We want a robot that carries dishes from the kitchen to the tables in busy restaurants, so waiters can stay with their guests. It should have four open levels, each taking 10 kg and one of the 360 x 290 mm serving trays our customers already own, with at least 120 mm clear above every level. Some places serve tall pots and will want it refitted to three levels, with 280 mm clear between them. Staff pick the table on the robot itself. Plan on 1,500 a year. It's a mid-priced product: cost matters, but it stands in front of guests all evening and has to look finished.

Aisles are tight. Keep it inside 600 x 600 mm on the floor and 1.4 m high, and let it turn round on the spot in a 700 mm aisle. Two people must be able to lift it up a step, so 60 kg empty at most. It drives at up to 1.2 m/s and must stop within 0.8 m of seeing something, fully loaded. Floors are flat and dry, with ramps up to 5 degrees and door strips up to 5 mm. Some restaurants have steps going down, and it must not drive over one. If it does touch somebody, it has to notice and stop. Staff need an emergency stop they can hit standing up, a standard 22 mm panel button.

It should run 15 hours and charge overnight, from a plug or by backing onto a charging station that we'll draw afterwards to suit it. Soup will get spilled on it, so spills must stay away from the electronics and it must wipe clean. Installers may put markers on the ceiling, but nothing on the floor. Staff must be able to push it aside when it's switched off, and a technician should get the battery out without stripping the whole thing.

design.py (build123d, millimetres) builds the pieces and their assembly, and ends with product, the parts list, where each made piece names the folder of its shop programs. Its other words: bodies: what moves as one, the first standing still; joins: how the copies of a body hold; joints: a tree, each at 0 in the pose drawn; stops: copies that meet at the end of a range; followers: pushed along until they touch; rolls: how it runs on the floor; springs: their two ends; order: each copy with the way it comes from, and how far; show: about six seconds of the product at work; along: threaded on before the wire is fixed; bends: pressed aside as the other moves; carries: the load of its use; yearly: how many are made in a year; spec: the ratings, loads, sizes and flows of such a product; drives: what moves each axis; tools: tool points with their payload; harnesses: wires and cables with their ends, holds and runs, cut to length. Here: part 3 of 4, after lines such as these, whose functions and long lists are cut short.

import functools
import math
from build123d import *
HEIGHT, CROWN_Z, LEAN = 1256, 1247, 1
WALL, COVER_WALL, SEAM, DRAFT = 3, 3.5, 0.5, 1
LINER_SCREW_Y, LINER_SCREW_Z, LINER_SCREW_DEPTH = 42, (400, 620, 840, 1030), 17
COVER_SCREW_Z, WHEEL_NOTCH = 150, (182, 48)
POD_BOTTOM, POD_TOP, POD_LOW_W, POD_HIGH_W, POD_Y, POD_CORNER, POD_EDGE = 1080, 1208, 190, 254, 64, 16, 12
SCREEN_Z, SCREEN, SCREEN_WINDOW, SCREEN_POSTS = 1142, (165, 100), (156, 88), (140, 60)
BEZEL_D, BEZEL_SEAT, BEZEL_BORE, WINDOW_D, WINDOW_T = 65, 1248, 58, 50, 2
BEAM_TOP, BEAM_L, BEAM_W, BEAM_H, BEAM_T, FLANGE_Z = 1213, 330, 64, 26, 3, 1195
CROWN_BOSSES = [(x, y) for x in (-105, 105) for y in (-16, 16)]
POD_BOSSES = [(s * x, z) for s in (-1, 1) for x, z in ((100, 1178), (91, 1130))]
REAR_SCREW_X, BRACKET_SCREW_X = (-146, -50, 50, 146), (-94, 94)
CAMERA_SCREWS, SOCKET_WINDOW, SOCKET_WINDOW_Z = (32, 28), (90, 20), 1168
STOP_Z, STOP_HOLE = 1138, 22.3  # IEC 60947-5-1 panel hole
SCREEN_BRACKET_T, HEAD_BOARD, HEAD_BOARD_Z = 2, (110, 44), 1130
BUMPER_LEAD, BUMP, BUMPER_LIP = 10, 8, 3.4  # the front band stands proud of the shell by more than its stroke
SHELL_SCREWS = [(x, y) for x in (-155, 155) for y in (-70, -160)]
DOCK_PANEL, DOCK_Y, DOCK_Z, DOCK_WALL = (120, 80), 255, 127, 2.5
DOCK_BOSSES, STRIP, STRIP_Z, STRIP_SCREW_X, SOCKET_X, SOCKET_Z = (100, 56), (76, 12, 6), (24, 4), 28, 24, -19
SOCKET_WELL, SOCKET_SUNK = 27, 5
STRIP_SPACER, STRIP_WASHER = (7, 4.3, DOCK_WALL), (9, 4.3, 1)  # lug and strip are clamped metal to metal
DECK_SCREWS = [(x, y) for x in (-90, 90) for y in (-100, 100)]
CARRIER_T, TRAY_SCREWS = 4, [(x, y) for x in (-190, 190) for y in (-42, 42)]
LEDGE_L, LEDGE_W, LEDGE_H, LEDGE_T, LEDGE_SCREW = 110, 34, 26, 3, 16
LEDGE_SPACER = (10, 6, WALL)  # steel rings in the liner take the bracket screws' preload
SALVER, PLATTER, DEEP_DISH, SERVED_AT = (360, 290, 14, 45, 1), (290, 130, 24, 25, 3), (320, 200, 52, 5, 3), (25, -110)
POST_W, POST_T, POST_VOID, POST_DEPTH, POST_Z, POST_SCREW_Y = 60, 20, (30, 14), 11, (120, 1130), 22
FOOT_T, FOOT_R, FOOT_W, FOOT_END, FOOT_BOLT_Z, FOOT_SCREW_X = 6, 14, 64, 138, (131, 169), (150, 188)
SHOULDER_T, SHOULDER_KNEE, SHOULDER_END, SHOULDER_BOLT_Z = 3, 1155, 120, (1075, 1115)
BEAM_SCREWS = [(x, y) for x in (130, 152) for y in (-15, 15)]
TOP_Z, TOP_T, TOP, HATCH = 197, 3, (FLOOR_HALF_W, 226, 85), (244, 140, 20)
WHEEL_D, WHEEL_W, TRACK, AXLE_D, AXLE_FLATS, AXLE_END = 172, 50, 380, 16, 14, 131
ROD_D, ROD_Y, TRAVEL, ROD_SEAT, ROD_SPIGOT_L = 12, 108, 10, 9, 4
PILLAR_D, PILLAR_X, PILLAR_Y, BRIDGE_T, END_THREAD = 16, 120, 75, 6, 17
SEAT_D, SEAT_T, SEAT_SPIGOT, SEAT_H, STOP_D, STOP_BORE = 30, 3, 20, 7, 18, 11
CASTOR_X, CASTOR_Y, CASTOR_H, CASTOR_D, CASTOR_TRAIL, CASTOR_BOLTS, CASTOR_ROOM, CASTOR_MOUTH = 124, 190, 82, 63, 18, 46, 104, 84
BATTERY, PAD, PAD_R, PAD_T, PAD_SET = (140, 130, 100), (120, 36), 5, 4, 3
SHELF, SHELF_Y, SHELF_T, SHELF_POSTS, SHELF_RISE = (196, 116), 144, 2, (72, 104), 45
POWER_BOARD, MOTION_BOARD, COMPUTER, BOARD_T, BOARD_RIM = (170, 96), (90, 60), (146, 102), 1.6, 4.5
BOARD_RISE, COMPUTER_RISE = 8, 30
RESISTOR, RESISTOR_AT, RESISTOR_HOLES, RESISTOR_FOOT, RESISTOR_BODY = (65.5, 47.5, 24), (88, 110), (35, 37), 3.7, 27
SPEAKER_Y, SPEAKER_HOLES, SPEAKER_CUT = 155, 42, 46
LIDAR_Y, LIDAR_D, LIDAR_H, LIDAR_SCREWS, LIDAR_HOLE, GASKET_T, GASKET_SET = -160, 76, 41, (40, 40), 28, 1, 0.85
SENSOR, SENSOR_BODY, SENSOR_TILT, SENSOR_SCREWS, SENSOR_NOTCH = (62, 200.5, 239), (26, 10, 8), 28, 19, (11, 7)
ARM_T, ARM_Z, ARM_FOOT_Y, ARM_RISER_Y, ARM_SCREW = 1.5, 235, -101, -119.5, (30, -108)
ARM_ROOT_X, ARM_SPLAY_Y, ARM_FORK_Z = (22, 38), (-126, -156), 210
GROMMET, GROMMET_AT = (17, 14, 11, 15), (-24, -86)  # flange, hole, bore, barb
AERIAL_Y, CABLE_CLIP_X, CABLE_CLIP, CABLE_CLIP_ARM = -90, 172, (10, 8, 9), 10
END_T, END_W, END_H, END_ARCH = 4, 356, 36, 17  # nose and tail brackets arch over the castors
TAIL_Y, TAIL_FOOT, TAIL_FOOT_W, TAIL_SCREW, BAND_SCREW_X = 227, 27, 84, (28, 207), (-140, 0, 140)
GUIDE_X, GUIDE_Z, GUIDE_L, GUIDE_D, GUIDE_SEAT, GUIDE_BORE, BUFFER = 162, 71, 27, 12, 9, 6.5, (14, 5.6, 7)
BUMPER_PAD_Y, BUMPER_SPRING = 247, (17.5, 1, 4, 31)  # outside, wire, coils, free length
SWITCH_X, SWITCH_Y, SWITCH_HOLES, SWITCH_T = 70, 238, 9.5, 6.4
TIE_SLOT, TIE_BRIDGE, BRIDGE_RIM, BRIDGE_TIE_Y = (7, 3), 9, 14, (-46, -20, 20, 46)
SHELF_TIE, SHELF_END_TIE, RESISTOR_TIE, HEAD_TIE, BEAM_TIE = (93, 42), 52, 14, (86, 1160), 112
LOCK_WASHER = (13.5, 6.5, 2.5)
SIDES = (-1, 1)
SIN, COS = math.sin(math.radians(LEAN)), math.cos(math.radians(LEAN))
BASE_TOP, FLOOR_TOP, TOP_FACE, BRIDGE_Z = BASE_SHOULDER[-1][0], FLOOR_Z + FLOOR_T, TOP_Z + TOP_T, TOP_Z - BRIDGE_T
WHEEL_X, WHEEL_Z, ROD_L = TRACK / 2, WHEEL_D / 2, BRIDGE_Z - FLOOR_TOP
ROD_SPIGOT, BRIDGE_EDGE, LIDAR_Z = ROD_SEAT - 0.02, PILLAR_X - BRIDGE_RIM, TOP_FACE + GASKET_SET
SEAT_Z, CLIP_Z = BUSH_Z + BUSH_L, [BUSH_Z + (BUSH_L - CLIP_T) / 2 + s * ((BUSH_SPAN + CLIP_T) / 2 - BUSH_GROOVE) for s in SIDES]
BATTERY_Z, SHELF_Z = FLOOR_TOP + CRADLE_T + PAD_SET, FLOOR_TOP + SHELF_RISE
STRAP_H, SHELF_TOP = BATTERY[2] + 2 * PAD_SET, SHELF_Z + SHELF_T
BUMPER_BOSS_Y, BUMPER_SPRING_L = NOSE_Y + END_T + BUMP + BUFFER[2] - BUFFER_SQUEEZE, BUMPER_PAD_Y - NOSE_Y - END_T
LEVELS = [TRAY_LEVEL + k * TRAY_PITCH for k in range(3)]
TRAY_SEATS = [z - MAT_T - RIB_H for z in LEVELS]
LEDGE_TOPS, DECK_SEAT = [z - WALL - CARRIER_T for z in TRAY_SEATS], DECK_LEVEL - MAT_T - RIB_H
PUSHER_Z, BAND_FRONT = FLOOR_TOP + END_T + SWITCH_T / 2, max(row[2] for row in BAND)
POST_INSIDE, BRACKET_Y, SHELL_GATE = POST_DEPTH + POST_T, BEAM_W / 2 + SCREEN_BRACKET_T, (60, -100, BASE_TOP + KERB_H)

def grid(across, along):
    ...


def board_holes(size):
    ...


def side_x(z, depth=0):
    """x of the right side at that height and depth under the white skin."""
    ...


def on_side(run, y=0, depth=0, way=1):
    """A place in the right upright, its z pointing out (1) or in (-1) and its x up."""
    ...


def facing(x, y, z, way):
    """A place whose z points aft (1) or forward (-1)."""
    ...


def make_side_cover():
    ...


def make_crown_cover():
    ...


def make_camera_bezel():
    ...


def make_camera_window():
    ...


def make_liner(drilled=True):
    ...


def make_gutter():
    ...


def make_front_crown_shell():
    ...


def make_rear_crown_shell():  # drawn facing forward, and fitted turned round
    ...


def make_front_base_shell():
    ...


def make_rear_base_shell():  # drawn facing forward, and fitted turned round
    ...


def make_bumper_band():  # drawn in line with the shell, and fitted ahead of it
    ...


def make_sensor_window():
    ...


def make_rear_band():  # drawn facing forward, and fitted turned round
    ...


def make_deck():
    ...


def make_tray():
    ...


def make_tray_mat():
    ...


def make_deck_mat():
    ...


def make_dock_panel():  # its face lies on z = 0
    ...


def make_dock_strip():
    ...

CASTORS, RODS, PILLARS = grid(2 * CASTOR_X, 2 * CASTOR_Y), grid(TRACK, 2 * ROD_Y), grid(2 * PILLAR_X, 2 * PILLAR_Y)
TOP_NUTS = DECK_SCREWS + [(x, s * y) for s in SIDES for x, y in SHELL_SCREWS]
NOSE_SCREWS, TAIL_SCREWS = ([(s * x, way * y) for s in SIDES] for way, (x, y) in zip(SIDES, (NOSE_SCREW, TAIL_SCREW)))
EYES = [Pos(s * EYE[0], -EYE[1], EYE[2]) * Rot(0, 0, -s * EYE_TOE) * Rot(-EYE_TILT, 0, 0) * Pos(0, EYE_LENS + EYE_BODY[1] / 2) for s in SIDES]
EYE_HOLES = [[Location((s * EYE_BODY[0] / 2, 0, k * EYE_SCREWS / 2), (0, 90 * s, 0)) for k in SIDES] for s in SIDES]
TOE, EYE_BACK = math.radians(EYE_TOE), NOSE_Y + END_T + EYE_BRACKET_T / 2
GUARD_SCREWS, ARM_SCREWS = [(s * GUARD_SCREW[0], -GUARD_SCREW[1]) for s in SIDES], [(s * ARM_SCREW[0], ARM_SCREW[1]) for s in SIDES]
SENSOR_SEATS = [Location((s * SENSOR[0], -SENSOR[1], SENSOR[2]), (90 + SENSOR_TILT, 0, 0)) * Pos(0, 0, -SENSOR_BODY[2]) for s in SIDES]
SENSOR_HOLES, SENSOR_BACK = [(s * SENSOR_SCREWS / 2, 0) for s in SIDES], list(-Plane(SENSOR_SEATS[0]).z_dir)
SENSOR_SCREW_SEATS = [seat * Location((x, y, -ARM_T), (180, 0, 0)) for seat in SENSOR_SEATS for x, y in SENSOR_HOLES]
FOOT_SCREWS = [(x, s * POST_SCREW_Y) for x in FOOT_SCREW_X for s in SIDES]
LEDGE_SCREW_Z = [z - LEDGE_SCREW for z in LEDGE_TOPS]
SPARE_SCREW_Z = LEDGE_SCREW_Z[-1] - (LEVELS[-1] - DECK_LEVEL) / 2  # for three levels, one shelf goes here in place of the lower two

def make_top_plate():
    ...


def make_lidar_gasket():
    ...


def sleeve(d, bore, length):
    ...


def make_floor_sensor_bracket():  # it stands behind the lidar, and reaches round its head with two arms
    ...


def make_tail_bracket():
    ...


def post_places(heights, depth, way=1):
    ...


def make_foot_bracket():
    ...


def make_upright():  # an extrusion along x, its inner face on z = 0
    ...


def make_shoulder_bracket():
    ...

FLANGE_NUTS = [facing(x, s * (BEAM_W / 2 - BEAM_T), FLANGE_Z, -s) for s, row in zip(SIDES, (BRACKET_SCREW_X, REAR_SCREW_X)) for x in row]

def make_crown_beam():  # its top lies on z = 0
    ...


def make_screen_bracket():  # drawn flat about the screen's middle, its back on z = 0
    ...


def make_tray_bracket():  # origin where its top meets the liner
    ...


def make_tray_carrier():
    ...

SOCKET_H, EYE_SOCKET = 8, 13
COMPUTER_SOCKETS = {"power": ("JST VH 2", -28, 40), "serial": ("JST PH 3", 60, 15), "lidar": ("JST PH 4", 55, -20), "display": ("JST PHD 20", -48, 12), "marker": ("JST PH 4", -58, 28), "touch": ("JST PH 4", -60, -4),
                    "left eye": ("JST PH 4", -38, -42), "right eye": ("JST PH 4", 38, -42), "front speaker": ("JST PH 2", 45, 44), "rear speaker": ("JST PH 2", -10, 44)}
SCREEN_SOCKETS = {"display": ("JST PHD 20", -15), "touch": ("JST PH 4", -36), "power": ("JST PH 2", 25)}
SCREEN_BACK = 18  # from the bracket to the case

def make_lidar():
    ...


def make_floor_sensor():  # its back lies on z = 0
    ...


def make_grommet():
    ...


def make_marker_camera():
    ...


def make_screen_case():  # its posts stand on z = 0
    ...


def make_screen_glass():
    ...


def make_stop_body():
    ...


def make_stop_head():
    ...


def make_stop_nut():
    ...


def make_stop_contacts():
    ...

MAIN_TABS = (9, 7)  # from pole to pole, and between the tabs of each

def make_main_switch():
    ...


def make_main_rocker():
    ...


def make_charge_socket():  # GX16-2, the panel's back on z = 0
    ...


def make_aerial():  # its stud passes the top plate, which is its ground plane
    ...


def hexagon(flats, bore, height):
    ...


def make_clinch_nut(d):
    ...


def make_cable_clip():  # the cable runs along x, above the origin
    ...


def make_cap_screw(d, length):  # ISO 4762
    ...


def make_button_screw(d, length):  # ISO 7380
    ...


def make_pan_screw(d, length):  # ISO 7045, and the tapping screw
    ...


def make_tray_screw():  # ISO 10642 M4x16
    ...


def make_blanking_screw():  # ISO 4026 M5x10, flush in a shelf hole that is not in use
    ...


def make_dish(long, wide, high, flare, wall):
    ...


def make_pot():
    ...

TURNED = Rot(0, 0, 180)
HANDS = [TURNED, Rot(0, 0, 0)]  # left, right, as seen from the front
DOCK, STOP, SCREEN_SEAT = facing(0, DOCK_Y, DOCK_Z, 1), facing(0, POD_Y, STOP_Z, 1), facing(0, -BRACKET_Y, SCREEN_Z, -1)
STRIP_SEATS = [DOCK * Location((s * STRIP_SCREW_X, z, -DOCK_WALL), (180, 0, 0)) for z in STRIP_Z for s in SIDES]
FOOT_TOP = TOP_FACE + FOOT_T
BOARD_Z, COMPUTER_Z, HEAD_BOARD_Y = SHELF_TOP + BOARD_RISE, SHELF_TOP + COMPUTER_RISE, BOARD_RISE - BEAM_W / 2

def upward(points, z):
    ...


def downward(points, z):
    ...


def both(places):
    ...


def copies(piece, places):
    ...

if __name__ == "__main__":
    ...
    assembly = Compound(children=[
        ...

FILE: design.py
        Pos(0, -BUMPER_LEAD) * make_bumper_band(),  # Bumper band-1
        Pos(0, -BUMPER_LEAD) * make_sensor_window(),  # Sensor window-1
        Pos(0, TAIL_Y, FLOOR_TOP) * make_tail_bracket(),  # Tail bracket-1
        TURNED * make_rear_band(),  # Rear band-1
        DOCK * make_dock_panel(),  # Dock panel-1
        *copies(make_dock_strip(), [DOCK * Pos(0, z) for z in STRIP_Z]),  # Dock strip
        *copies(sleeve(*STRIP_SPACER), [seat * Pos(0, 0, -DOCK_WALL) for seat in STRIP_SEATS]),  # Strip spacer
        *copies(sleeve(*STRIP_WASHER), STRIP_SEATS),  # Strip washer
        *copies(make_button_screw(4, 8), [seat * Pos(0, 0, STRIP_WASHER[2]) for seat in STRIP_SEATS]),  # Strip screw
        DOCK * Pos(-SOCKET_X, SOCKET_Z) * make_main_switch(),  # Main switch-1
        DOCK * Pos(-SOCKET_X, SOCKET_Z) * make_main_rocker(),  # Main rocker-1
        DOCK * Pos(SOCKET_X, SOCKET_Z, -DOCK_WALL - SOCKET_SUNK) * make_charge_socket(),  # Charge socket-1
        DOCK * Pos(SOCKET_X, SOCKET_Z, -SOCKET_SUNK) * hexagon(18, 16, 2),  # Charge socket nut-1
        *copies(make_pan_screw(3.5, 13), [facing(x, TAIL_Y - END_T, GUIDE_Z, -1) for x in BAND_SCREW_X] + [facing(x, TAIL_Y - END_T, DOCK_Z + z, -1) for x, z in grid(*DOCK_BOSSES)]),  # Tail screw
        *copies(make_cap_screw(5, 10), upward(NOSE_SCREWS + TAIL_SCREWS, FLOOR_TOP + END_T)),  # End bracket screw
        Pos(0, 0, TOP_Z) * make_top_plate(),  # Top plate-1
        *copies(make_clinch_nut(4), downward(TOP_NUTS + ARM_SCREWS, TOP_Z)),  # Top plate nut
        Pos(0, AERIAL_Y, TOP_FACE) * make_aerial(),  # Aerial-1
        Pos(0, AERIAL_Y, TOP_Z - 2) * hexagon(10, 6, 2),  # Aerial nut-1
        Pos(0, LIDAR_Y, TOP_FACE) * make_lidar_gasket(),  # Lidar gasket-1
        Pos(0, LIDAR_Y, LIDAR_Z) * make_lidar(),  # Lidar-1
        *copies(make_pan_screw(3, 8), downward([(x, LIDAR_Y + y) for x, y in grid(*LIDAR_SCREWS)], TOP_Z)),  # Lidar screw
        Pos(*GROMMET_AT, TOP_Z) * make_grommet(),  # Grommet-1
        Pos() * make_floor_sensor_bracket(),  # Floor sensor bracket-1
        *copies(make_button_screw(4, 8), upward(ARM_SCREWS, TOP_FACE + ARM_T)),  # Sensor bracket screw
        *copies(make_floor_sensor(), SENSOR_SEATS),  # Floor sensor
        *copies(make_pan_screw(2, 6), SENSOR_SCREW_SEATS),  # Floor sensor screw
        *copies(make_foot_bracket(), HANDS),  # Foot bracket
        *copies(make_cap_screw(6, 16), both(upward(FOOT_SCREWS, FOOT_TOP))),  # Foot screw
        *copies(make_cable_clip(), both([Pos(CABLE_CLIP_X, 0, FOOT_TOP)])),  # Cable clip
        *copies(make_button_screw(4, 6), both([Pos(CABLE_CLIP_X, CABLE_CLIP_ARM, FOOT_TOP + 2)])),  # Cable clip screw
        *copies(make_upright(), both([on_side(POST_Z[0], 0, POST_INSIDE, -1)])),  # Upright
        *copies(sleeve(*LOCK_WASHER), both(post_places(FOOT_BOLT_Z, POST_DEPTH))),  # Upright washer
        *copies(make_button_screw(6, 30), both(post_places(FOOT_BOLT_Z, POST_DEPTH - LOCK_WASHER[2]))),  # Upright screw
        *copies(make_shoulder_bracket(), HANDS),  # Shoulder bracket
        *copies(make_clinch_nut(4), both(upward(BEAM_SCREWS, BEAM_TOP + SHOULDER_T))),  # Shoulder nut
        *copies(make_button_screw(5, 16), both(post_places(SHOULDER_BOLT_Z, POST_DEPTH - SHOULDER_T))),  # Shoulder bracket screw
        Pos(0, 0, BEAM_TOP) * make_crown_beam(),  # Crown beam-1
        *copies(make_clinch_nut(4), FLANGE_NUTS),  # Beam nut
        *copies(make_button_screw(4, 8), both(downward(BEAM_SCREWS, BEAM_TOP - BEAM_T))),  # Beam screw
        Pos(0, 0, BEAM_TOP) * make_marker_camera(),  # Marker camera-1
        *copies(make_pan_screw(3, 8), downward(grid(*CAMERA_SCREWS), BEAM_TOP - BEAM_T)),  # Marker camera screw
        facing(0, -BEAM_W / 2, SCREEN_Z, -1) * make_screen_bracket(),  # Screen bracket-1
        *copies(make_button_screw(4, 8), [facing(x, -BRACKET_Y, FLANGE_Z, -1) for x in BRACKET_SCREW_X]),  # Screen bracket screw
        SCREEN_SEAT * make_screen_case(),  # Screen case-1
        SCREEN_SEAT * make_screen_glass(),  # Screen glass-1
        *copies(make_pan_screw(3, 8), [SCREEN_SEAT * place for place in downward(grid(*SCREEN_POSTS), -SCREEN_BRACKET_T)]),  # Screen screw
        Pos() * make_front_base_shell(),  # Front base shell-1
        TURNED * make_rear_base_shell(),  # Rear base shell-1
        *copies(make_button_screw(4, 8), both(upward(SHELL_SCREWS, TOP_FACE + WALL))),  # Shell screw
        *copies(make_gutter(), HANDS),  # Gutter
        *copies(make_liner(), HANDS),  # Liner
        *copies(sleeve(*LEDGE_SPACER), both(post_places([*LEDGE_SCREW_Z, SPARE_SCREW_Z], POST_INSIDE, -1))),  # Liner spacer
        *copies(make_side_cover(), HANDS),  # Side cover
        *copies(make_pan_screw(3.5, 13), both([on_side(z, s * LINER_SCREW_Y, LINER_SCREW_DEPTH + WALL, -1) for z in LINER_SCREW_Z for s in SIDES])),  # Liner screw
        *copies(make_button_screw(4, 10), both(post_places([COVER_SCREW_Z], POST_DEPTH - WALL))),  # Side cover screw
        Pos() * make_crown_cover(),  # Crown cover-1
        *copies(make_pan_screw(3.5, 13), downward(CROWN_BOSSES, BEAM_TOP - BEAM_T)),  # Crown cover screw
        Pos(0, 0, BEZEL_SEAT) * make_camera_bezel(),  # Camera bezel-1
        Pos(0, 0, HEIGHT - WINDOW_T) * make_camera_window(),  # Camera window-1
        Pos() * make_front_crown_shell(),  # Front crown shell-1
        *copies(make_pan_screw(3.5, 13), [facing(x, -BEAM_W / 2, z, 1) for x, z in POD_BOSSES]),  # Front crown screw
        TURNED * make_rear_crown_shell(),  # Rear crown shell-1
        *copies(make_button_screw(4, 10), [facing(x, BEAM_W / 2 + WALL, FLANGE_Z, 1) for x in REAR_SCREW_X]),  # Rear crown screw
        STOP * make_stop_body(),  # Stop body-1
        STOP * make_stop_head(),  # Stop head-1
        STOP * Pos(0, 0, -WALL - 6) * make_stop_nut(),  # Stop nut-1
        STOP * Rot(0, 0, 90) * make_stop_contacts(),  # Stop contacts-1
        Pos() * make_deck(),  # Deck-1
        *copies(make_button_screw(4, 8), upward(DECK_SCREWS, TOP_FACE + WALL)),  # Deck screw
        Pos(0, 0, DECK_SEAT) * make_deck_mat(),  # Deck mat-1
        *copies(make_tray_bracket(), both([Pos(side_x(z, POST_INSIDE + WALL), 0, z) for z in LEDGE_TOPS])),  # Tray bracket
        *copies(make_button_screw(5, 16), both(post_places(LEDGE_SCREW_Z, POST_INSIDE + WALL + LEDGE_T, -1))),  # Tray bracket screw
        *copies(make_blanking_screw(), both(post_places([SPARE_SCREW_Z], POST_INSIDE + WALL, -1))),  # Blanking screw
        *copies(make_tray_carrier(), [Pos(0, 0, z) for z in LEDGE_TOPS]),  # Tray carrier
        *copies(make_tray(), [Pos(0, 0, z) for z in TRAY_SEATS]),  # Tray
        *copies(make_tray_screw(), [place for z in TRAY_SEATS for place in upward(TRAY_SCREWS, z)]),  # Tray screw
        *copies(hexagon(7, 4, 5), [place for z in LEDGE_TOPS for place in downward(TRAY_SCREWS, z - LEDGE_T)]),  # Tray nut
        *copies(make_tray_mat(), [Pos(0, 0, z) for z in TRAY_SEATS]),  # Tray mat
        *copies(make_dish(*SALVER), [Pos(*SERVED_AT, z) for z in LEVELS]),  # Serving tray
        *copies(make_dish(*PLATTER), [Pos(*SERVED_AT, z) * Pos(20, -62, SALVER[-1]) for z in LEVELS[::2]]),  # Platter
        Pos(*SERVED_AT, LEVELS[1]) * Pos(-8, 0, SALVER[-1]) * make_dish(*DEEP_DISH),  # Deep dish-1
        Pos(*SERVED_AT, LEVELS[0]) * Pos(-87, 70, SALVER[-1]) * make_pot(),  # Pot-1
    ])


# ---------------------------------------------------------------- pieces
UP, DOWN, FORE, AFT, RIGHT = [0, 0, 1], [0, 0, -1], [0, -1, 0], [0, 1, 0], [1, 0, 0]
WHITE, BLACK, RED, BRIGHT = "#f2f1ec paint", "#202226 plastic", "#c4262e rubber", "#a9b3c2 paint"


def made(material, finish, *names):
    return {name: {"folder": name.lower().replace(" ", "_"), "material": material, "finish": finish} for name in names}


def standard(size, *names):
    return {name: {"bought": size} for name in names}


def unit(name, material, finish, grams, **more):
    return {"bought": name, "material": material, "finish": finish, "grams": grams, **more}


def thread(male, d, pitch, start, end, at=(0, 0)):
    return {"male": male, "d": d, "pitch": pitch, "from": [*at, start], "to": [*at, end]}


def tapped(points):
    return [thread(False, 3, 0.5, 0, 7, at) for at in points]


MOTOR = "brushless servo hub motor 172 x 50, 48 V 200 W, 7 N m, IP65, with 4096-count encoder and CAN drive with quick-stop input"
CASTOR = "low swivel castor with sealed bearings, 63 mm wheel, 82 high, 18 offset, 50 kg"
STOP_BUTTON = "latching mushroom emergency stop switch for a 22 mm hole, two break contacts, 6 A"
MAIN_SWITCH = "snap-in round rocker switch 23 mm, two poles, 250 V 6 A, 1 A at 60 V DC"  # one pole switches the converters, 0.8 A at most; the other arms the rest brake
MICROSWITCH = "microswitch 20 x 10 x 6.4 with long lever and solder tags, 0.2 N, 4 mm to switch and 8 mm beyond, 5 A"
CHARGE_SOCKET = "GX16 charging socket, two poles, rear mounted, 125 V 7 A"
AERIAL = "2.4 GHz stub aerial with panel stud and U.FL lead"
TOUCHSCREEN = "7 inch LVDS touch display 1024 x 600, with USB touch controller, 12 V 3 W"
PROCESSOR = "single-board computer 146 x 102, 2 GB, 16 GB, Wi-Fi, 12 V 8 W"
PIECES = {
    **made("ABS", WHITE, "Side cover", "Crown cover", "Camera bezel"),
    **made("ABS", BLACK, "Liner", "Front crown shell", "Rear crown shell", "Front base shell", "Rear base shell", "Deck", "Tray"),
    **made("ABS V0", BLACK, "Dock panel"),
    **made("PC", BRIGHT, "Bumper band", "Rear band"),
    **made("PC", "#85736c plastic", "Sensor window"),  # smoked; it passes infrared
    **made("acrylic", "black plastic", "Camera window"),  # it passes infrared
    **made("silicone", RED, "Tray mat", "Deck mat"),
    **made("silicone", "black rubber", "Gutter"),
    **made("mild steel S235", "zinc steel", "Floor plate", "Top plate", "Bridge plate", "Castor bracket", "Nose bracket", "Tail bracket", "Shoulder bracket"),
    **made("structural steel S355", "zinc steel", "Foot bracket"),
    **made("steel DC01", "zinc steel", "Battery cradle", "Battery strap", "Board shelf", "Camera bracket"),
    **made("mild steel S235", "black paint", "Tray bracket", "Camera guard"),
    **made("steel DC01", "black paint", "Floor sensor bracket"),
    **made("aluminium 5052-H32", "aluminium", "Crown beam", "Screen bracket"),
    **made("aluminium 6061-T6", "black anodised aluminium", "Tray carrier"),
    **made("aluminium 6061-T6", "aluminium", "Wheel carrier", "Axle clamp"),
    **made("aluminium 6063-T6", "aluminium", "Upright", "Bush sleeve"),
    **made("hardened shaft steel", "ground steel", "Guide rod"),
    **made("free-cutting steel 11SMnPb30", "zinc steel", "Pillar"),
    **made("acetal (POM)", "white plastic", "Spring seat", "Bumper guide"),
    **made("brass C260", "nickel", "Dock strip"),
    **made("spring steel", "blackened steel", "Wheel spring", "Bumper spring"),
    **made("rubber NBR", "black rubber", "Rebound stop", "Bump stop", "Bumper buffer", "Lidar gasket"),
    **made("foam", "black foam", "Battery pad"),
    **made("FR4", "green plastic", "Power board", "Motion board", "Head board"),
    "Motor axle": unit(MOTOR, "steel", "steel", 140),
    "Motor stator": unit(MOTOR, "steel and copper", "copper", 1250),
    "Motor drive": unit(MOTOR, "FR4", "green plastic", 50),
    "Motor drum": unit(MOTOR, "aluminium", "dark grey paint", 510),
    "Motor back iron": unit(MOTOR, "steel", "steel", 330),
    "Motor magnets": unit(MOTOR, "NdFeB", "nickel", 220),
    "Motor bearing": unit(MOTOR, "bearing steel", "steel", 40),
    "Tyre": unit(MOTOR, "rubber", "black rubber", 500),
    "Castor plate": unit(CASTOR, "zinc steel", "zinc steel", 86),
    "Castor fork": unit(CASTOR, "zinc steel", "zinc steel", 98),
    "Castor wheel": unit(CASTOR, "rubber", "dark grey rubber", 58),
    "Ball bush": unit("linear ball bush 12 x 21 x 57, long, 657 N", "bearing steel", "ground steel", 62),
    "Circlip": unit("shaft circlip DIN 471 21 x 1.2, groove 20 x 1.3", "spring steel", "blackened steel", 1.4, flexible=True),
    "Battery": unit("lithium-ion battery pack 13S4P, 48 V 14 Ah, with protection board, thermistor and 20 A 58 V DC fuse", "cased cells", "blue plastic", 4000),
    "Computer": unit(PROCESSOR, "FR4", "green plastic", 130),
    "Computer sink": unit(PROCESSOR, "aluminium", "aluminium", 47),
    "Lidar": unit("2D lidar scanner 76 x 41, USB, 5 V 2 W", "PC", "black plastic", 190, threads=tapped(grid(*LIDAR_SCREWS))),
    "Obstacle camera": unit("infrared depth camera module, 90 x 65 degrees, USB, 5 V 1 W", "aluminium", "black plastic", 25,
                            threads=[{**thread(False, 3, 0.5, 0, 7), "from": list(hole.position), "to": list((hole * Pos(0, 0, -7)).position)} for side in EYE_HOLES for hole in side]),
    "Floor sensor": unit("time-of-flight range sensor module, 8 x 8 zones, 45 x 45 degrees, 60 Hz, serial, 5 V 0.4 W", "PC", "black plastic", 3, threads=[thread(False, 2, 0.4, 0, 6, at) for at in SENSOR_HOLES]),
    "Brake resistor": unit("aluminium-housed wirewound resistor 2.2 ohm, rated 100 W on a chassis, with leads", "aluminium", "aluminium", 115),  # on heat-sink paste
    "Grommet": unit("nylon snap-in grommet for a 14 mm hole in 3 mm sheet, bore 11", "pa6", "black plastic", 0.7),
    "Marker camera": unit("infrared camera module with lamp ring, 120 degrees, USB, 12 V 2 W", "aluminium", "black plastic", 70, threads=tapped(grid(*CAMERA_SCREWS))),
    "Screen case": unit(TOUCHSCREEN, "steel", "zinc steel", 170, threads=tapped(grid(*SCREEN_POSTS))),

    "Screen glass": unit(TOUCHSCREEN, "glass", "#2478d4 plastic", 60),
    "Speaker": unit("full-range loudspeaker 52 x 52 x 32, 4 ohm, 5 W, with lead", "zinc steel", "zinc steel", 106),
    "Bumper switch": unit(MICROSWITCH, "pbt", "black plastic", 1.6),
    "Switch lever": unit(MICROSWITCH, "stainless steel 301", "stainless steel", 0.15),
    "Stop body": unit(STOP_BUTTON, "pa6", "yellow plastic", 14, threads=[thread(True, 22, 1.5, -13, -0.5)]),
    "Stop head": unit(STOP_BUTTON, "pa6", "red plastic", 14),
    "Stop nut": unit(STOP_BUTTON, "pa6", "grey plastic", 4, threads=[thread(False, 22, 1.5, 0, 6)]),
    "Stop contacts": unit(STOP_BUTTON, "pa6", "grey plastic", 28),
    "Main switch": unit(MAIN_SWITCH, "pa6", "black plastic", 4.1),
    "Main rocker": unit(MAIN_SWITCH, "pc", "red plastic", 1.6),
    "Charge socket": unit(CHARGE_SOCKET, "zinc alloy", "nickel", 11.7, threads=[thread(True, 16, 1, 0, 11.5)]),
    "Charge socket nut": unit(CHARGE_SOCKET, "brass", "nickel", 1.4, threads=[thread(False, 16, 1, 0, 2)]),
    "Aerial": unit(AERIAL, "brass", "black plastic", 9, threads=[thread(True, 6, 0.75, 0, -9)]),
    "Aerial nut": unit(AERIAL, "brass", "brass", 1, threads=[thread(False, 6, 0.75, 0, 2)]),
    "Cable clip": unit("nylon P-clip for an 8 mm bundle, 4.5 hole", "pa6", "black plastic", 0.5, flexible=True),
    "Liner spacer": unit("steel spacer ring 10 x 6 x 3", "steel", "blackened steel", 1.2),
    "Strip spacer": unit("brass spacer ring 7 x 4.3 x 2.5", "brass", "nickel", 0.5),
    "Strip washer": unit("conical spring washer DIN 6796, 4.3 x 9 x 1", "spring steel", "zinc steel", 0.4),
    "Rod screw": unit("flanged button head screw M6 x 16, ISO 7380-2, 10.9", "alloy steel 10.9", "blackened steel", 5, threads=[thread(True, 6, 1, 0, -16)]),
    "Shelf post": unit("brass standoff 45 long, M4 stud and socket", "brass", "brass", 16, threads=[thread(True, 4, 0.7, 0, -8), thread(False, 4, 0.7, SHELF_RISE, SHELF_RISE - 8)]),
    "Computer post": unit("brass standoff 30 long, M3 stud and socket", "brass", "brass", 6.7, threads=[thread(True, 3, 0.5, 0, -6), thread(False, 3, 0.5, COMPUTER_RISE, COMPUTER_RISE - 6)]),
    "Guide pin": unit("shoulder screw 6 x 40, M5, ISO 7379, 12.9", "alloy steel 12.9", "blackened steel", 12.6, threads=[thread(True, 5, 0.8, 0, -9.5)]),
    "Upright washer": unit("wedge-locking washer pair DIN 25201, 6.5 x 13.5 x 2.5", "hardened steel", "zinc steel", 2),
    "Serving tray": unit("serving tray 360 x 290", "melamine", "#4a3f3c plastic", 190, prop=True),
    "Platter": unit("platter 290 x 130", "melamine", "white plastic", 220, prop=True),
    "Deep dish": unit("deep dish 320 x 200", "melamine", "white plastic", 560, prop=True),
    "Pot": unit("vegetable pot 124 x 70", "melamine", "white plastic", 130, prop=True),
    **standard("ISO4762 M6x16", "Floor screw", "Bridge screw", "Foot screw"),
    **standard("ISO7380 M6x30", "Upright screw"),
    **standard("ISO4762 M5x35", "Clamp screw"),
    **standard("ISO4762 M5x10", "Strap screw", "End bracket screw"),
    **standard("ISO7380 M6x12", "Camera guard screw"),
    **standard("ISO7380 M6x10", "Castor screw", "Castor bracket screw"),
    **standard("ISO7380 M5x16", "Shoulder bracket screw", "Tray bracket screw"),
    **standard("ISO7380 M4x10", "Side cover screw", "Rear crown screw", "Resistor screw"),
    **standard("ISO7380 M4x8", "Shelf screw", "Beam screw", "Screen bracket screw", "Shell screw", "Deck screw", "Strip screw", "Sensor bracket screw"),
    **standard("ISO7380 M4x6", "Cable clip screw"),
    **standard("ISO7045 M3x8", "Speaker screw", "Obstacle camera screw", "Lidar screw", "Marker camera screw", "Screen screw"),
    **standard("ISO7045 M3x6", "Board screw", "Computer screw", "Camera bracket screw"),
    **standard("ISO7045 M2x10", "Switch screw"),
    **standard("ISO7045 M2x6", "Floor sensor screw"),
    **standard("TAPPING 3.5x13", "Tail screw", "Liner screw", "Crown cover screw", "Front crown screw"),
    **standard("ISO10642 M4x16", "Tray screw"),
    **standard("ISO10511 M4", "Tray nut"),
    **standard("ISO4026 M5x10", "Blanking screw"),
    **standard("CLINCH M6", "Castor nut"),
    **standard("CLINCH M4", "Top plate nut", "Shoulder nut", "Beam nut"),
    **standard("CLINCH M3", "Computer nut"),
    **standard("STANDOFF M3x10", "Standoff"),
    **standard("INSERT M5x8", "Bumper insert"),
}


# ---------------------------------------------------------------- order of assembly
def some(name, count, batch=0):
    """The names of one batch of copies."""
    return [f"{name}-{batch * count + k + 1}" for k in range(count)]


def put(names, way=None, travel=40):
    return {"put": [names] if isinstance(names, str) else names, **({"from": way, "travel": travel} if way else {})}


def group(name, *steps):
    return {"group": name, "steps": list(steps)}


def outward(side, way=1):
    return [way * side * COS, 0, way * SIN]


def fixed_half(k):
    return [f"Motor {part}-{k + 1}" for part in ("axle", "stator", "drive")]


def turning_half(k):
    return [f"Motor drum-{k + 1}", f"Motor back iron-{k + 1}", f"Motor magnets-{k + 1}", f"Tyre-{k + 1}", *some("Motor bearing", 2, k)]


def of_board(name, k):
    """The standoffs or screws of the motion, power or head board."""
    counts = [len(board_holes(size)) for size in (MOTION_BOARD, POWER_BOARD, HEAD_BOARD)]
    return some(name, sum(counts[: k + 1]))[-counts[k] :]


HAND_NAMES = ("left", "right")  # as seen from the front
ORDER = [put("Floor plate-1")]
for n in range(1, 5):
    ORDER += [group(f"castor {n}", put(f"Castor bracket-{n}"), put(some("Castor nut", 4, n - 1), UP), put([f"Castor {part}-{n}" for part in ("plate", "fork", "wheel")], DOWN),
                    put(some("Castor screw", 4, n - 1), DOWN, 80)), put(f"@castor {n}", UP, 80)]
ORDER += [put(some("Castor bracket screw", 16), UP), put(some("Guide rod", 4) + some("Pillar", 4), UP), put(some("Floor screw", 4) + some("Rod screw", 4), DOWN, 60), put(some("Rebound stop", 4), UP, 160)]
for k, hand in enumerate(HAND_NAMES):
    ORDER += [
        group(f"{hand} drive", put(f"Wheel carrier-{k + 1}"), put(some("Ball bush", 2, k), UP, 60), put(some("Bush sleeve", 2, k), DOWN), put(some("Circlip", 2, k), DOWN), put(some("Circlip", 2, k + 2), UP),
              put(fixed_half(k) + turning_half(k), DOWN, 100), put(f"Axle clamp-{k + 1}", DOWN, 90), put(some("Clamp screw", 4, k), DOWN, 110)),
        put(f"@{hand} drive", UP, 200),
    ]
ORDER += [
    put(some("Spring seat", 4), UP, 90), put(some("Bump stop", 4), UP, 80), put(some("Wheel spring", 4), UP, 90), put(some("Bridge plate", 2), UP), put(some("Bridge screw", 4) + some("Rod screw", 4, 1), UP),
    put(some("Speaker", 2), UP, 160), put(some("Speaker screw", 8), UP, 170),
    {"put": ["Brake resistor-1"], "path": [[-25, 0, 10], [0, 0, 160]]}, {"put": some("Resistor screw", 4), "from": UP, "travel": 40},
    put("Battery cradle-1", UP, 160), put("Battery pad-1", UP, 160), put("Battery-1", UP, 160),
    group("strap", put("Battery strap-1"), put("Battery pad-2", DOWN, 110)), put("@strap", UP, 160), put(some("Strap screw", 4), UP, 170),
    group("band", put("Bumper band-1"), put(some("Bumper insert", 2), AFT, 90), put(some("Bumper buffer", 2), AFT, 90), put("Sensor window-1", FORE)),
    group("eyes", put("Camera bracket-1"), *(put(f"Obstacle camera-{n}", DOWN) for n in (1, 2)),
          *(put(some("Obstacle camera screw", 2, k), [s * math.cos(TOE), -math.sin(TOE), 0]) for k, s in enumerate(SIDES))),
    group("nose", put("Nose bracket-1"), put(some("Bumper guide", 2), AFT), put("@eyes", FORE), put(some("Camera bracket screw", 2), FORE),
          *(put([f"Bumper switch-{n}", f"Switch lever-{n}"], UP) for n in (1, 2)), put(some("Switch screw", 4), UP),
          put(some("Bumper spring", 2), FORE), put("@band", FORE, 110), put(some("Guide pin", 2), AFT, 100)),
    put("@nose", FORE, 110), put("Camera guard-1", DOWN), put(some("Camera guard screw", 2), DOWN),
    group("dock", put("Dock panel-1"), put(some("Dock strip", 2), AFT), *(put(some(f"Strip {part}", 4), FORE) for part in ("spacer", "washer", "screw")),
          put(["Main switch-1", "Main rocker-1"], AFT), put("Charge socket-1", FORE), put("Charge socket nut-1", AFT)),
    group("tail", put("Tail bracket-1"), put("Rear band-1", AFT, 90), put("@dock", AFT), put(some("Tail screw", 7), FORE, 90)),
    put("@tail", AFT, 100), put(some("End bracket screw", 4), UP, 170), put(some("Shelf post", 8), UP, 170),
]
for k, (name, nuts) in enumerate((("front", some("Computer nut", 4)), ("rear", []))):
    ORDER += [group(f"{name} shelf", put(f"Board shelf-{k + 1}"), put(of_board("Standoff", k) + nuts, DOWN)), put(f"@{name} shelf", UP, 120)]
ORDER += [
    put(some("Shelf screw", 8), UP, 130), put(["Motion board-1", "Power board-1"], UP, 120), put(of_board("Board screw", 0) + of_board("Board screw", 1), UP, 120),
    put(some("Computer post", 4), UP, 130), put(["Computer-1", "Computer sink-1"], UP, 90), put(some("Computer screw", 4), UP, 100),
    group("floor sensors", put("Floor sensor bracket-1"), put(some("Floor sensor", 2), FORE), put(some("Floor sensor screw", 4), SENSOR_BACK)),
    group("top", put("Top plate-1"), put(some("Top plate nut", 14), DOWN), put("Grommet-1", UP), put("Aerial-1", UP), put("Aerial nut-1", DOWN),
          put("Lidar gasket-1", UP, 50), put("Lidar-1", UP, 50), put(some("Lidar screw", 4), DOWN), put("@floor sensors", UP, 60), put(some("Sensor bracket screw", 2), UP, 60)), put("@top", UP),
    put(some("Foot bracket", 2), UP, 130), put(some("Foot screw", 8), UP, 60),
]
for k, s in enumerate(SIDES):
    ORDER.append(group(f"shoulder {k + 1}", put(f"Shoulder bracket-{k + 1}"), put(some("Shoulder nut", 4, k), UP)))
    ORDER += [put(names, outward(s)) for names in (f"Upright-{k + 1}", some("Upright washer", 4, k), some("Upright screw", 4, k), f"@shoulder {k + 1}", some("Shoulder bracket screw", 4, k))]
ORDER += [
    group("beam", put("Crown beam-1"), {"put": some("Beam nut", 6)[:2], "path": [[0, 10, 0], [0, 0, -30]]}, {"put": some("Beam nut", 6)[2:], "path": [[0, -10, 0], [0, 0, -30]]},
          put("Marker camera-1", UP), put(some("Marker camera screw", 4), DOWN)),
    put("@beam", FORE, 310), put(some("Beam screw", 8), DOWN),
    group("screen", put("Screen bracket-1"), put(of_board("Standoff", 2), FORE), put("Head board-1", AFT), put(of_board("Board screw", 2), AFT),
          put(["Screen case-1", "Screen glass-1"], FORE), put(some("Screen screw", 4), AFT)),
    put("@screen", FORE, 270), put(some("Screen bracket screw", 2), FORE, 250), put(some("Cable clip", 2), UP), put(some("Cable clip screw", 2), UP),
]
for k, s in enumerate(SIDES):
    ORDER += [
        group(f"liner {k + 1}", put(f"Liner-{k + 1}"), put(some("Liner spacer", 8, k), outward(s, -1))),
        {"put": [f"@liner {k + 1}"], "path": [[-2 * s, 0, 70], [-50 * s, 0, 0], [0, 390, 0]]},
        put(some("Tray bracket", 3, k), outward(s, -1)), put(some("Tray bracket screw", 6, k) + some("Blanking screw", 2, k), outward(s, -1)),
        put(f"Side cover-{k + 1}", [s, 0, 0], 90), put(some("Liner screw", 8, k), outward(s, -1)), put(some("Side cover screw", 2, k), outward(s)),
    ]
ORDER += [
    group("crown", put("Crown cover-1"), put("Camera bezel-1", UP), put("Camera window-1", UP)), put("@crown", UP, 90), put(some("Crown cover screw", 4), DOWN),
    put("Front crown shell-1", FORE, 270), put(some("Front crown screw", 4), AFT, 320),
    group("back", put("Rear crown shell-1"), put(["Stop body-1", "Stop head-1"], AFT), put("Stop nut-1", FORE, 70), put("Stop contacts-1", FORE, 60)),
    put("@back", AFT, 280), put(some("Rear crown screw", 4), AFT, 250),
    put("Front base shell-1", FORE, 250), put("Rear base shell-1", AFT, 250), put(some("Shell screw", 8), UP),
    *({"put": [f"Gutter-{k + 1}"], "path": [[-25 * s, 0, 0], [0, 0, 50], [0, 350, 0]]} for k, s in enumerate(SIDES)),
    {"put": ["Deck-1"], "path": [[0, 0, 60], [0, -480, 0]]}, put(some("Deck screw", 4), UP, 80), {"put": ["Deck mat-1"], "path": [[0, 0, 10], [0, -480, 0]]},
]
for k in range(3):
    ORDER += [
        put(f"Tray carrier-{k + 1}", FORE, 530), {"put": [f"Tray-{k + 1}"], "path": [[0, 0, 10], [0, -530, 0]]},
        put(some("Tray screw", 4, k), UP), put(some("Tray nut", 4, k), DOWN), {"put": [f"Tray mat-{k + 1}"], "path": [[0, 0, 10], [0, -530, 0]]},
    ]
DISHES = {"Platter-1": 1, "Pot-1": 1, "Deep dish-1": 2, "Platter-2": 3}
ORDER += [{"put": names, "path": [[0, 0, 20], [0, -400, 0]]} for names in (some("Serving tray", 3), list(DISHES))]


# ---------------------------------------------------------------- wiring
# Rails: the pack gives 48 V (54.6 V full) through its own 20 A fuse to J1 of the power board; its protection board reads its thermistor and ends the charge.
#   48 V drives: relays K1 and K2 in series, each good for 20 A at 200 V DC, then a 10 A 58 V fuse and AWG16 lead for each hub motor (4.2 A rated, 8 A at peak torque and full speed); drive and encoder are in the hub, on CAN
#     K2 closes first and fills the hubs' capacitors through 33 ohm; K1 bridges that at 89% of the pack's voltage. The motion board reads the bus, and so finds a welded contact
#     Above 57.5 V a chopper turns braking energy into heat. The hubs have no holding brake, and with the main switch off they are free, so that staff can push the robot
#     Switched on but stopped or flat, they brake into 2.2 ohm on the floor plate (brake resistor lead): 8 A from full speed, 98 W if forced along at 1 m/s, 22 W at 0.5 m/s loaded down 5 degrees
#   48 V logic: 2 A fuse and main switch (rear panel harness), 1 ohm against the inrush, then a 3 A converter for 12 V and a 1 A converter for 5 V
#   12 V: computer with lidar, cameras and speakers, 1.9 A at most (computer supply); relay coils 0.13 A; through a 2 A fuse the screen and marker lamps, 0.45 A (right riser and mast)
#   5 V: motion board 0.1 A and its two floor sensors 0.16 A, through a 1 A fuse (link); lidar, cameras and touch panel take theirs from the computer's USB ports, the speakers hang on its amplifier
#   Charging: socket and dock strips, a diode each and a 4 A fuse (rear panel harness); the motion board senses both, and a live charging lead holds ENABLE low
# Stop button: one break contact tells the motion board; the other takes ENABLE from the hubs, which then brake by themselves, and a timer drops both relays 1.1 to 1.3 s later (stop lead, right mast)
# Bumper: two break contacts on inputs of the motion board (bumper harness)
# Floor sensors: a serial input of the motion board each (floor sensor harness); it stops the wheels where the floor is missing, or a sensor is silent
# Display, touch panel and marker camera: one screened cable each to the computer (left riser and mast). Risers and masts part at plugs on the arch's feet
LINK_NETS = ["+5V", "GND", "CANH", "CANL", "DRIVE_ON", "STOP", "VSENSE", "LAMP", "BUS_SENSE", "PLUGGED", "DOCKED"]
HEAD_NETS = ["VHEAD", "GND", "RUN", "STOP", "LAMP", "GND"]
PANEL_NETS, MOTOR_SIGNALS = ["SWITCH", "CHARGER", "DOCK", "VSYS", "GND", "GND", "BRAKE_FEED", "BRAKE"], ["ENABLE", "CANH", "CANL"]
STOP_NETS, BUMPER_NETS, SERIAL_NETS = ["VHEAD", "RUN", "STOP", "GND"], ["BUMP_LEFT", "GND", "BUMP_RIGHT", "GND"], ["TX", "RX", "GND"]
FLOOR_NETS, RESISTOR_NETS = ["+5V", "FLOOR_LEFT", "GND", "+5V", "FLOOR_RIGHT", "GND"], ["BRAKE_LOW", "VDRIVE"]
HEAD_COLOURS, FOOT_PLUG_X, FOOT_PLUG_Z = "red black brown white violet black", 140, FOOT_TOP + CABLE_CLIP[0] / 2
DATA_CABLES = {"display": ("screened LVDS display cable", 4.5, 0.3), "touch": ("USB cable", 3, 0.1), "marker": ("USB cable", 3, 0.2)}


def header(board, ref):
    return {"board": f"{board} board-1", "ref": ref}


def end(on, by, at, out, row=RIGHT, **more):
    return {"on": on, "by": by, "at": list(at), "out": out, "row": row, **more}


def computer_port(name):
    plug, x, y = COMPUTER_SOCKETS[name]
    return end("Computer-1", plug, (x, y - SHELF_Y, COMPUTER_Z + BOARD_T + SOCKET_H), UP, keyed="labelled, and by the lead's length")


def screen_port(name):
    plug, x = SCREEN_SOCKETS[name]
    return end("Screen case-1", plug, (x, SOCKET_H - SCREEN_BACK - BRACKET_Y, SOCKET_WINDOW_Z), AFT)


def tie(on, at, along, **more):
    return {"tie": on, "at": list(at), "along": along, **more}


def bridge_tie(side, slot, d):
    return tie(f"Bridge plate-{SIDES.index(side) + 1}", (side * (BRIDGE_EDGE + BRIDGE_T / 2), BRIDGE_TIE_Y[slot], BRIDGE_Z - d / 2), FORE)


def riser_tie(side, d):
    return tie(f"Bridge plate-{SIDES.index(side) + 1}", (side * (BRIDGE_EDGE - d / 2), side * BRIDGE_TIE_Y[-1], BRIDGE_Z + BRIDGE_T / 2), [0, -side, 0])


def foot_plug(side, plug, way, mate):
    return end(f"Foot bracket-{SIDES.index(side) + 1}", plug, (side * FOOT_PLUG_X, 0, FOOT_PLUG_Z), [way * side, 0, 0], AFT, mates=f"{mate}.foot", after="Cable clip screw-1")


def foot_clip(side):
    return {"by": f"Cable clip-{SIDES.index(side) + 1}", "at": [side * CABLE_CLIP_X, 0, FOOT_PLUG_Z], "along": [side, 0, 0], "after": "Cable clip screw-1"}


def eye_port(k):
    seat = Plane(EYES[k] * Pos(0, 0, EYE_SOCKET))
    return end(f"Obstacle camera-{k + 1}", "JST PH 4", seat.origin, list(seat.z_dir), list(seat.x_dir))


def shelf_tie(side):
    return tie(f"Board shelf-{SIDES.index(side) + 1}", (-side * SHELF_END_TIE, side * (SHELF_Y - SHELF[1] / 2 + 4), SHELF_TOP + 1.5), [-side, 0, 0])


def beam_tie(side, d):
    return tie("Crown beam-1", (side * BEAM_TIE, 0, BEAM_TOP - BEAM_T - d / 2), [-side, 0, 0])


def pin_to_pin(a, b, nets, size, colours, amps):
    return [[net, f"{a}.{pin}", f"{b}.{pin}", f"{size} {colour}", amps] for pin, (net, colour) in enumerate(zip(nets, colours.split()), 1)]


def covered(cover, *via):
    return {"via": list(via), "cover": cover}


def mast(side):
    """From the foot under the deck's wall, through the hollow upright and round the shoulder."""
    inside = [(round(side_x(z, POST_DEPTH + POST_T / 2)), z) for z in (250, 550, 850, POST_Z[1])]
    return [[side * x, 0, z] for x, z in ((196, 212), (216, 214), *inside, (205, 1162), (160, 1200))]


HARNESSES = [
    {"name": "Battery lead", "after": "Computer screw-1",
     "ends": {"pack": end("Battery-1", "lead", (-30, 53, BATTERY_Z + BATTERY[2]), UP, pitch=5), "board": header("Power", "J1")},
     "runs": [["pack", 115, [-30, 80, 180], "board"]],
     "wires": pin_to_pin("pack", "board", ["GND", "VBAT"], "AWG12 silicone", "black red", 10)},
    *({"name": f"{hand.title()} motor lead", "after": "Computer screw-1",
       "ends": {"hub": end(f"Motor axle-{k + 1}", "lead", (s * AXLE_END, 0, WHEEL_Z), [-s, 0, 0], AFT), "board": {**header("Power", f"J{k + 2}"), "keyed": "by the lead's length"}},
       "holds": {"shelf": tie("Board shelf-2", (s * SHELF_TIE[0], SHELF_Y - SHELF_TIE[1], SHELF_TOP + 4), AFT)},
       "runs": [covered("braid", "hub", 140, [s * 92, 12, WHEEL_Z], [s * 84, 50, WHEEL_Z + 6], "shelf", 140, [s * 98, 130, 117], [s * 97, 145, 151], [s * 78, 160, 157], "board")],
       "wires": [[f"V{hand.upper()}", "hub.1", "board.1", "AWG16 silicone red", 4.2], ["GND", "hub.2", "board.2", "AWG16 silicone black", 4.2],
                 *([net, f"hub.{pin}", f"board.{pin}", f"AWG22 silicone {colour}", 0.1] for pin, (net, colour) in enumerate(zip(MOTOR_SIGNALS, ("brown", "yellow", "green")), 3))]}
      for k, (s, hand) in enumerate(zip(SIDES, HAND_NAMES))),
    {"name": "Link", "after": "Board screw-1",
     "ends": {"power": header("Power", "J6"), "motion": header("Motion", "J1")},
     "holds": {"rear": bridge_tie(1, 2, 8), "front": bridge_tie(1, 0, 8)},
     "runs": [covered("twisted", "power", 170, [40, 98, 150], [96, 68, 176], "rear", 67, "front", 185, [92, -76, 176], [40, -78, 146], [14, -80, 116], "motion")],
     "wires": pin_to_pin("power", "motion", LINK_NETS, "AWG24", "red black yellow green blue white grey violet brown orange pink", 0.3)},
    {"name": "Brake resistor lead", "after": "Board screw-1",
     "ends": {"resistor": end("Brake resistor-1", "lead", (RESISTOR_AT[0] - RESISTOR[0] / 2, RESISTOR_AT[1], FLOOR_TOP + RESISTOR[2] / 2), [-1, 0, 0], AFT, pitch=6), "board": header("Power", "J8")},
     "holds": {"shelf": tie("Board shelf-2", (RESISTOR_TIE, SHELF_Y - SHELF[1] / 2 + 4, SHELF_TOP + 3), [-1, 0, 0])},
     "runs": [["resistor", 110, [28, 104, 58], [24, 84, 64], [36, 78, 84], "shelf", 145, [-5, 90, 116], [-6, 112, 152], [-8, 146, 153], "board"]],
     "wires": pin_to_pin("resistor", "board", RESISTOR_NETS, "AWG16 silicone", "white white", 6.7)},
    {"name": "Computer supply", "after": "Computer screw-1",
     "ends": {"board": header("Power", "J5"), "inlet": computer_port("power"), "amplifier": computer_port("rear speaker"), "speaker": end("Speaker-2", "lead", (0, SPEAKER_Y - 20, 74), FORE)},
     "holds": {"rear": bridge_tie(-1, 3, 5), "front": bridge_tie(-1, 1, 5), "shelf": shelf_tie(1)},
     "runs": [covered("twisted", "board", 120, [-70, 96, 155], [-98, 72, 182], "rear", 67, "front", 150, [-100, -58, 172], [-50, -82, 168], "inlet"),
              covered("twisted", "speaker", 115, [-6, 86, 76], [-18, 80, 92], "shelf", 150, [-86, 84, 112], [-96, 78, 165], "rear"),
              covered("twisted", "front", 175, [-98, -58, 166], [-70, -76, 160], [-20, -84, 158], "amplifier")],
     "wires": pin_to_pin("board", "inlet", ["+12V", "GND"], "AWG20", "red black", 1.9) + pin_to_pin("amplifier", "speaker", ["REAR+", "REAR-"], "AWG24", "white blue", 1)},
    {"name": "Front speaker lead", "after": "Computer screw-1",
     "ends": {"amplifier": computer_port("front speaker"), "speaker": end("Speaker-1", "lead", (0, 20 - SPEAKER_Y, 74), AFT)},
     "holds": {"shelf": shelf_tie(-1)},
     "runs": [covered("twisted", "speaker", 115, [6, -86, 76], [18, -80, 92], "shelf", 110, [72, -84, 117], [56, -90, 153], "amplifier")],
     "wires": pin_to_pin("amplifier", "speaker", ["FRONT+", "FRONT-"], "AWG24", "white blue", 1)},
    {"name": "Serial lead", "after": "Computer screw-1",
     "ends": {"motion": header("Motion", "J3"), "computer": computer_port("serial")},
     "runs": [covered("twisted", "motion", 120, [78, -135, 109], [86, -132, 133], [74, -130, 155], "computer")],
     "wires": pin_to_pin("motion", "computer", ["TX>RX", "RX>TX", "GND"], "AWG26", "white green black", 0.1)},
    *({"name": f"{hand.title()} camera lead", "after": "Computer screw-1",
       "ends": {"camera": eye_port(k), "computer": computer_port(f"{hand} eye")},
       "runs": [["camera", 150, [s * 18, -232, 86], [s * 22, -220, 138], [s * 32, -202, 160], "computer"]],
       "cables": [{"kind": "USB cable", "d": 3, "from": "camera", "to": "computer", "amps": 0.2}]}
      for k, (s, hand) in enumerate(zip(SIDES, HAND_NAMES))),
    {"name": "Bumper", "after": "Computer screw-1",
     "ends": {"motion": header("Motion", "J2"), **{hand: end(f"Bumper switch-{k + 1}", "solder", (s * SWITCH_X, 7.5 - SWITCH_Y, PUSHER_Z + 1.6), UP, pitch=16) for k, (s, hand) in enumerate(zip(SIDES, HAND_NAMES))}},
     "holds": {f"{hand} tie": tie("Board shelf-1", (s * SHELF_END_TIE, 4 - SHELF_Y - SHELF[1] / 2, SHELF_TOP + 1.5), [s, 0, 0]) for s, hand in zip(SIDES, HAND_NAMES)},
     "runs": [covered("twisted", "motion", 70, [s * 14, -198, 101], f"{hand} tie", 88, [s * 70, -210, 97], [s * 70, -230, 92], hand) for s, hand in zip(SIDES, HAND_NAMES)],
     "wires": [[net, f"motion.{k + 1}", f"{HAND_NAMES[k // 2]}.{k % 2 + 1}", f"AWG26 {'black' if k % 2 else 'orange'}", 0.1] for k, net in enumerate(BUMPER_NETS)]},
    {"name": "Rear panel", "after": "Computer screw-1",
     "ends": {"board": header("Power", "J4"),
              **{name: end("Main switch-1", "spade 4.8", (SOCKET_X + s * MAIN_TABS[0] / 2, DOCK_Y - 15, DOCK_Z + SOCKET_Z), FORE, UP, pitch=MAIN_TABS[1]) for s, name in zip(SIDES, ("switch", "brake"))},
              "socket": end("Charge socket-1", "solder", (-SOCKET_X, DOCK_Y - DOCK_WALL - SOCKET_SUNK - 12, DOCK_Z + SOCKET_Z), FORE, pitch=7.6),
              **{name: end(f"Strip screw-{n}", "ring M4", (s * STRIP_SCREW_X, DOCK_Y - DOCK_WALL, DOCK_Z + z), [-s, 0, 0], FORE) for name, n, s, z in zip(("plus", "minus"), (2, 3), SIDES, STRIP_Z)}},
     "holds": {"fork": {"at": [-6, 205, 150], "along": [0, 1, -1]}},
     "runs": [covered("twisted", "board", 66, [-13, 186, 158], "fork"), ["fork", 70, [12, 205, 123], "switch"], ["fork", 76, [22, 203, 126], "brake"], ["fork", 70, [-20, 213, 118], "socket"],
              ["fork", 70, [8, 235, 146], "plus"], ["fork", 75, [-8, 235, 131], "minus"]],
     "wires": [[net, f"board.{pin}", to, f"AWG20 {colour}", 0.1 if "brake" in to else 2] for pin, (net, to, colour) in
               enumerate(zip(PANEL_NETS, "switch.1 socket.1 plus.1 switch.2 socket.2 minus.1 brake.1 brake.2".split(), "brown red red orange black black blue violet".split()), 1)]},
    {"name": "Right riser", "after": "Computer screw-1",
     "ends": {"power": header("Power", "J7"), "foot": foot_plug(1, "Micro-Fit 2x3", -1, "Right mast")},
     "holds": {"bridge": riser_tie(1, 6)},
     "runs": [covered("braid", "power", 125, [68, 98, 160], [94, 72, 186], "bridge", 75, [92, 16, 204], "foot")],
     "wires": pin_to_pin("power", "foot", HEAD_NETS, "AWG22", HEAD_COLOURS, 0.5)},
    {"name": "Left riser", "after": "Computer screw-1",
     "ends": {**{name: computer_port(name) for name in DATA_CABLES}, "foot": foot_plug(-1, "DF11 28", -1, "Left mast")},
     "holds": {"bridge": riser_tie(-1, 8)},
     "runs": [["display", 145, [-56, -118, 176], "bridge"], ["touch", 145, [-72, -128, 172], "bridge"], ["marker", 120, [-66, -104, 168], "bridge"], ["bridge", 74, [-107, -12, 206], "foot"]],
     "cables": [{"kind": kind, "d": d, "from": name, "to": "foot", "amps": amps} for name, (kind, d, amps) in DATA_CABLES.items()]},
    {"name": "Lidar lead", "after": "@top",
     "ends": {"lidar": end("Lidar-1", "JST PH 4", (0, LIDAR_Y, LIDAR_Z), DOWN), "computer": computer_port("lidar")},
     "runs": [["lidar", 95, [28, -166, 166], "computer"]],
     "cables": [{"kind": "USB cable", "d": 3, "from": "lidar", "to": "computer", "amps": 0.4}]},
    {"name": "Floor sensors", "after": "Board screw-1",
     "ends": {"motion": header("Motion", "J4"), **{hand: end(f"Floor sensor-{k + 1}", "JST PH 3", SENSOR_SEATS[k].position, SENSOR_BACK, keyed="by the lead's length", after="@top") for k, hand in enumerate(HAND_NAMES)}},
     "holds": {"fork": {"at": [*GROMMET_AT, TOP_FACE + 4], "along": UP, "after": "@top"},
               **{f"{hand} tie": tie("Floor sensor bracket-1", (s * (SENSOR[0] + sum(ARM_ROOT_X) / 2) / 2, sum(ARM_SPLAY_Y) / 2, ARM_Z + ARM_T + 1.5), [s, -1, 0], after="@top") for s, hand in zip(SIDES, HAND_NAMES)}},
     "runs": [covered("sleeve", "motion", 130, [-18, -84, 112], [-16, -76, 145], "fork"),
              *(covered("twisted", "fork", long, [x, -106, 234], [s * 30, -124, 239], f"{hand} tie", 60, [s * SENSOR[0], -170, 245], hand) for s, x, long, hand in zip(SIDES, (-25, 2), (85, 105), HAND_NAMES))],
     "wires": [[net, f"motion.{k + 1}", f"{HAND_NAMES[k // 3]}.{k % 3 + 1}", f"AWG26 {('red', 'white', 'black')[k % 3]}", 0.1] for k, net in enumerate(FLOOR_NETS)]},
    {"name": "Aerial lead", "after": "@top",
     "ends": {"aerial": end("Aerial-1", "lead", (0, AERIAL_Y, TOP_FACE - 9), DOWN), "computer": end("Computer-1", "U.FL", (28, 40 - SHELF_Y, COMPUTER_Z + BOARD_T), UP, exit=AFT)},
     "runs": [["aerial", 105, [4, -108, 168], [14, -96, 156], [22, -84, 138], "computer"]],
     "cables": [{"kind": "coax", "d": 1.13, "from": "aerial", "to": "computer"}]},
    {"name": "Right mast", "after": "Screen bracket screw-1",
     "ends": {"foot": foot_plug(1, "Micro-Fit 2x3", 1, "Right riser"), "head": header("Head", "J1")},
     "holds": {"clip": foot_clip(1), "beam": beam_tie(1, 6), "bracket": tie("Screen bracket-1", (HEAD_TIE[0], 3 - BEAM_W / 2, HEAD_TIE[1]), DOWN)},
     "runs": [["foot", 24, "clip"], covered("braid", "clip", 1130, *mast(1), "beam", 75, [88, -16, 1188], "bracket", 46, "head")],
     "wires": pin_to_pin("foot", "head", HEAD_NETS, "AWG22", HEAD_COLOURS, 0.5)},
    {"name": "Left mast", "after": "Screen bracket screw-1",
     "ends": {"foot": foot_plug(-1, "DF11 28", 1, "Left riser"), "display": screen_port("display"), "touch": screen_port("touch"),
              "marker": end("Marker camera-1", "JST PH 4", (0, 5, BEAM_TOP), DOWN, keyed="labelled, and by the lead's length")},
     "holds": {"clip": foot_clip(-1), "beam": beam_tie(-1, 8)},
     "runs": [["foot", 28, "clip"], covered("braid", "clip", 1115, *mast(-1), "beam"),
              ["beam", 140, [-45, 6, 1180], "display"], ["beam", 115, [-56, -4, 1184], "touch"], ["beam", 150, [-55, 16, 1190], [-20, 12, 1178], "marker"]],
     "cables": [{"kind": kind, "d": d, "from": "foot", "to": name, "amps": amps} for name, (kind, d, amps) in DATA_CABLES.items()]},
    {"name": "Stop lead", "after": "Screen bracket screw-1",
     "ends": {"board": header("Head", "J2"), **{hand: end("Stop contacts-1", "ferrule", (s * 19, POD_Y - 39, STOP_Z), [s, 0, 0], UP, pitch=10) for s, hand in zip(SIDES, HAND_NAMES)}},
     "runs": [["board", 135, [-50, 15, 1100], [-72, 25, 1120], "left"], ["board", 195, [-20, 8, 1098], [45, 20, 1100], [65, 25, 1122], "right"]],
     "wires": [[net, f"board.{k + 1}", f"{HAND_NAMES[k % 2]}.{k // 2 + 1}", f"AWG22 {colour}", 0.1] for k, (net, colour) in enumerate(zip(STOP_NETS, ("red", "brown", "white", "black")))]},
    {"name": "Screen supply", "after": "Screen bracket screw-1",
     "ends": {"board": {**header("Head", "J4"), "keyed": "by the lead's length"}, "screen": screen_port("power")},
     "runs": [["board", 80, [28, 3, 1156], "screen"]],
     "wires": pin_to_pin("board", "screen", ["VSCREEN", "GND"], "AWG24", "red black", 0.3)},
    {"name": "Lamp lead", "after": "Screen bracket screw-1",
     "ends": {"board": {**header("Head", "J3"), "keyed": "by the lead's length"}, "camera": end("Marker camera-1", "JST PH 2", (0, -5, BEAM_TOP), DOWN, keyed="red housing")},
     "runs": [["board", 105, [-24, 2, 1146], [0, -3, 1165], "camera"]],
     "wires": pin_to_pin("board", "camera", ["VHEAD", "LAMP_LOW"], "AWG24", "red violet", 0.2)},
]

# ---------------------------------------------------------------- motion
BODIES, JOINTS, STOPS, SPRINGS = {"frame": ["Floor plate-1"]}, [], [], []
for k, (s, hand) in enumerate(zip(SIDES, HAND_NAMES)):
    carrier, hub = f"{hand} carrier", [s * WHEEL_X, 0, WHEEL_Z]
    BODIES[carrier] = [f"Wheel carrier-{k + 1}", f"Axle clamp-{k + 1}", *fixed_half(k), *some("Clamp screw", 4, k), *some("Ball bush", 2, k),
                       *some("Bush sleeve", 2, k), *some("Circlip", 2, k), *some("Circlip", 2, k + 2), *some("Spring seat", 2, k)]
    BODIES[f"{hand} wheel"] = turning_half(k)
    JOINTS += [{"name": f"{hand} suspension", "type": "slide", "on": "frame", "moves": carrier, "at": hub, "axis": UP, "range": [-TRAVEL, TRAVEL]},
               {"name": f"{hand} wheel", "type": "hinge", "on": carrier, "moves": f"{hand} wheel", "at": hub, "axis": RIGHT}]
    STOPS += [{"joint": f"{hand} suspension", "at": -TRAVEL, "between": [f"Ball bush-{2 * k + 1}", f"Rebound stop-{2 * k + 1}"]},
              {"joint": f"{hand} suspension", "at": TRAVEL, "between": [f"Spring seat-{2 * k + 1}", f"Bump stop-{2 * k + 1}"]}]
    SPRINGS += [{"copy": name, "from": [carrier, [x, y, SEAT_Z + SEAT_T]], "to": ["frame", [x, y, BRIDGE_Z]]} for name, (x, y) in zip(some("Wheel spring", 2, k), RODS[2 * k :])]
    SPRINGS.append({"copy": f"Bumper spring-{k + 1}", "from": ["bumper", [s * GUIDE_X, -BUMPER_PAD_Y, GUIDE_Z]], "to": ["frame", [s * GUIDE_X, BUMPER_SPRING_L - BUMPER_PAD_Y, GUIDE_Z]]})
for n, (x, y) in enumerate(CASTORS, 1):
    BODIES |= {f"castor fork {n}": [f"Castor fork-{n}"], f"castor wheel {n}": [f"Castor wheel-{n}"]}
    JOINTS += [{"name": f"castor swivel {n}", "type": "hinge", "on": "frame", "moves": f"castor fork {n}", "at": [x, y, CASTOR_H], "axis": UP},
               {"name": f"castor wheel {n}", "type": "hinge", "on": f"castor fork {n}", "moves": f"castor wheel {n}", "at": [x, y + CASTOR_TRAIL, CASTOR_D / 2], "axis": RIGHT}]
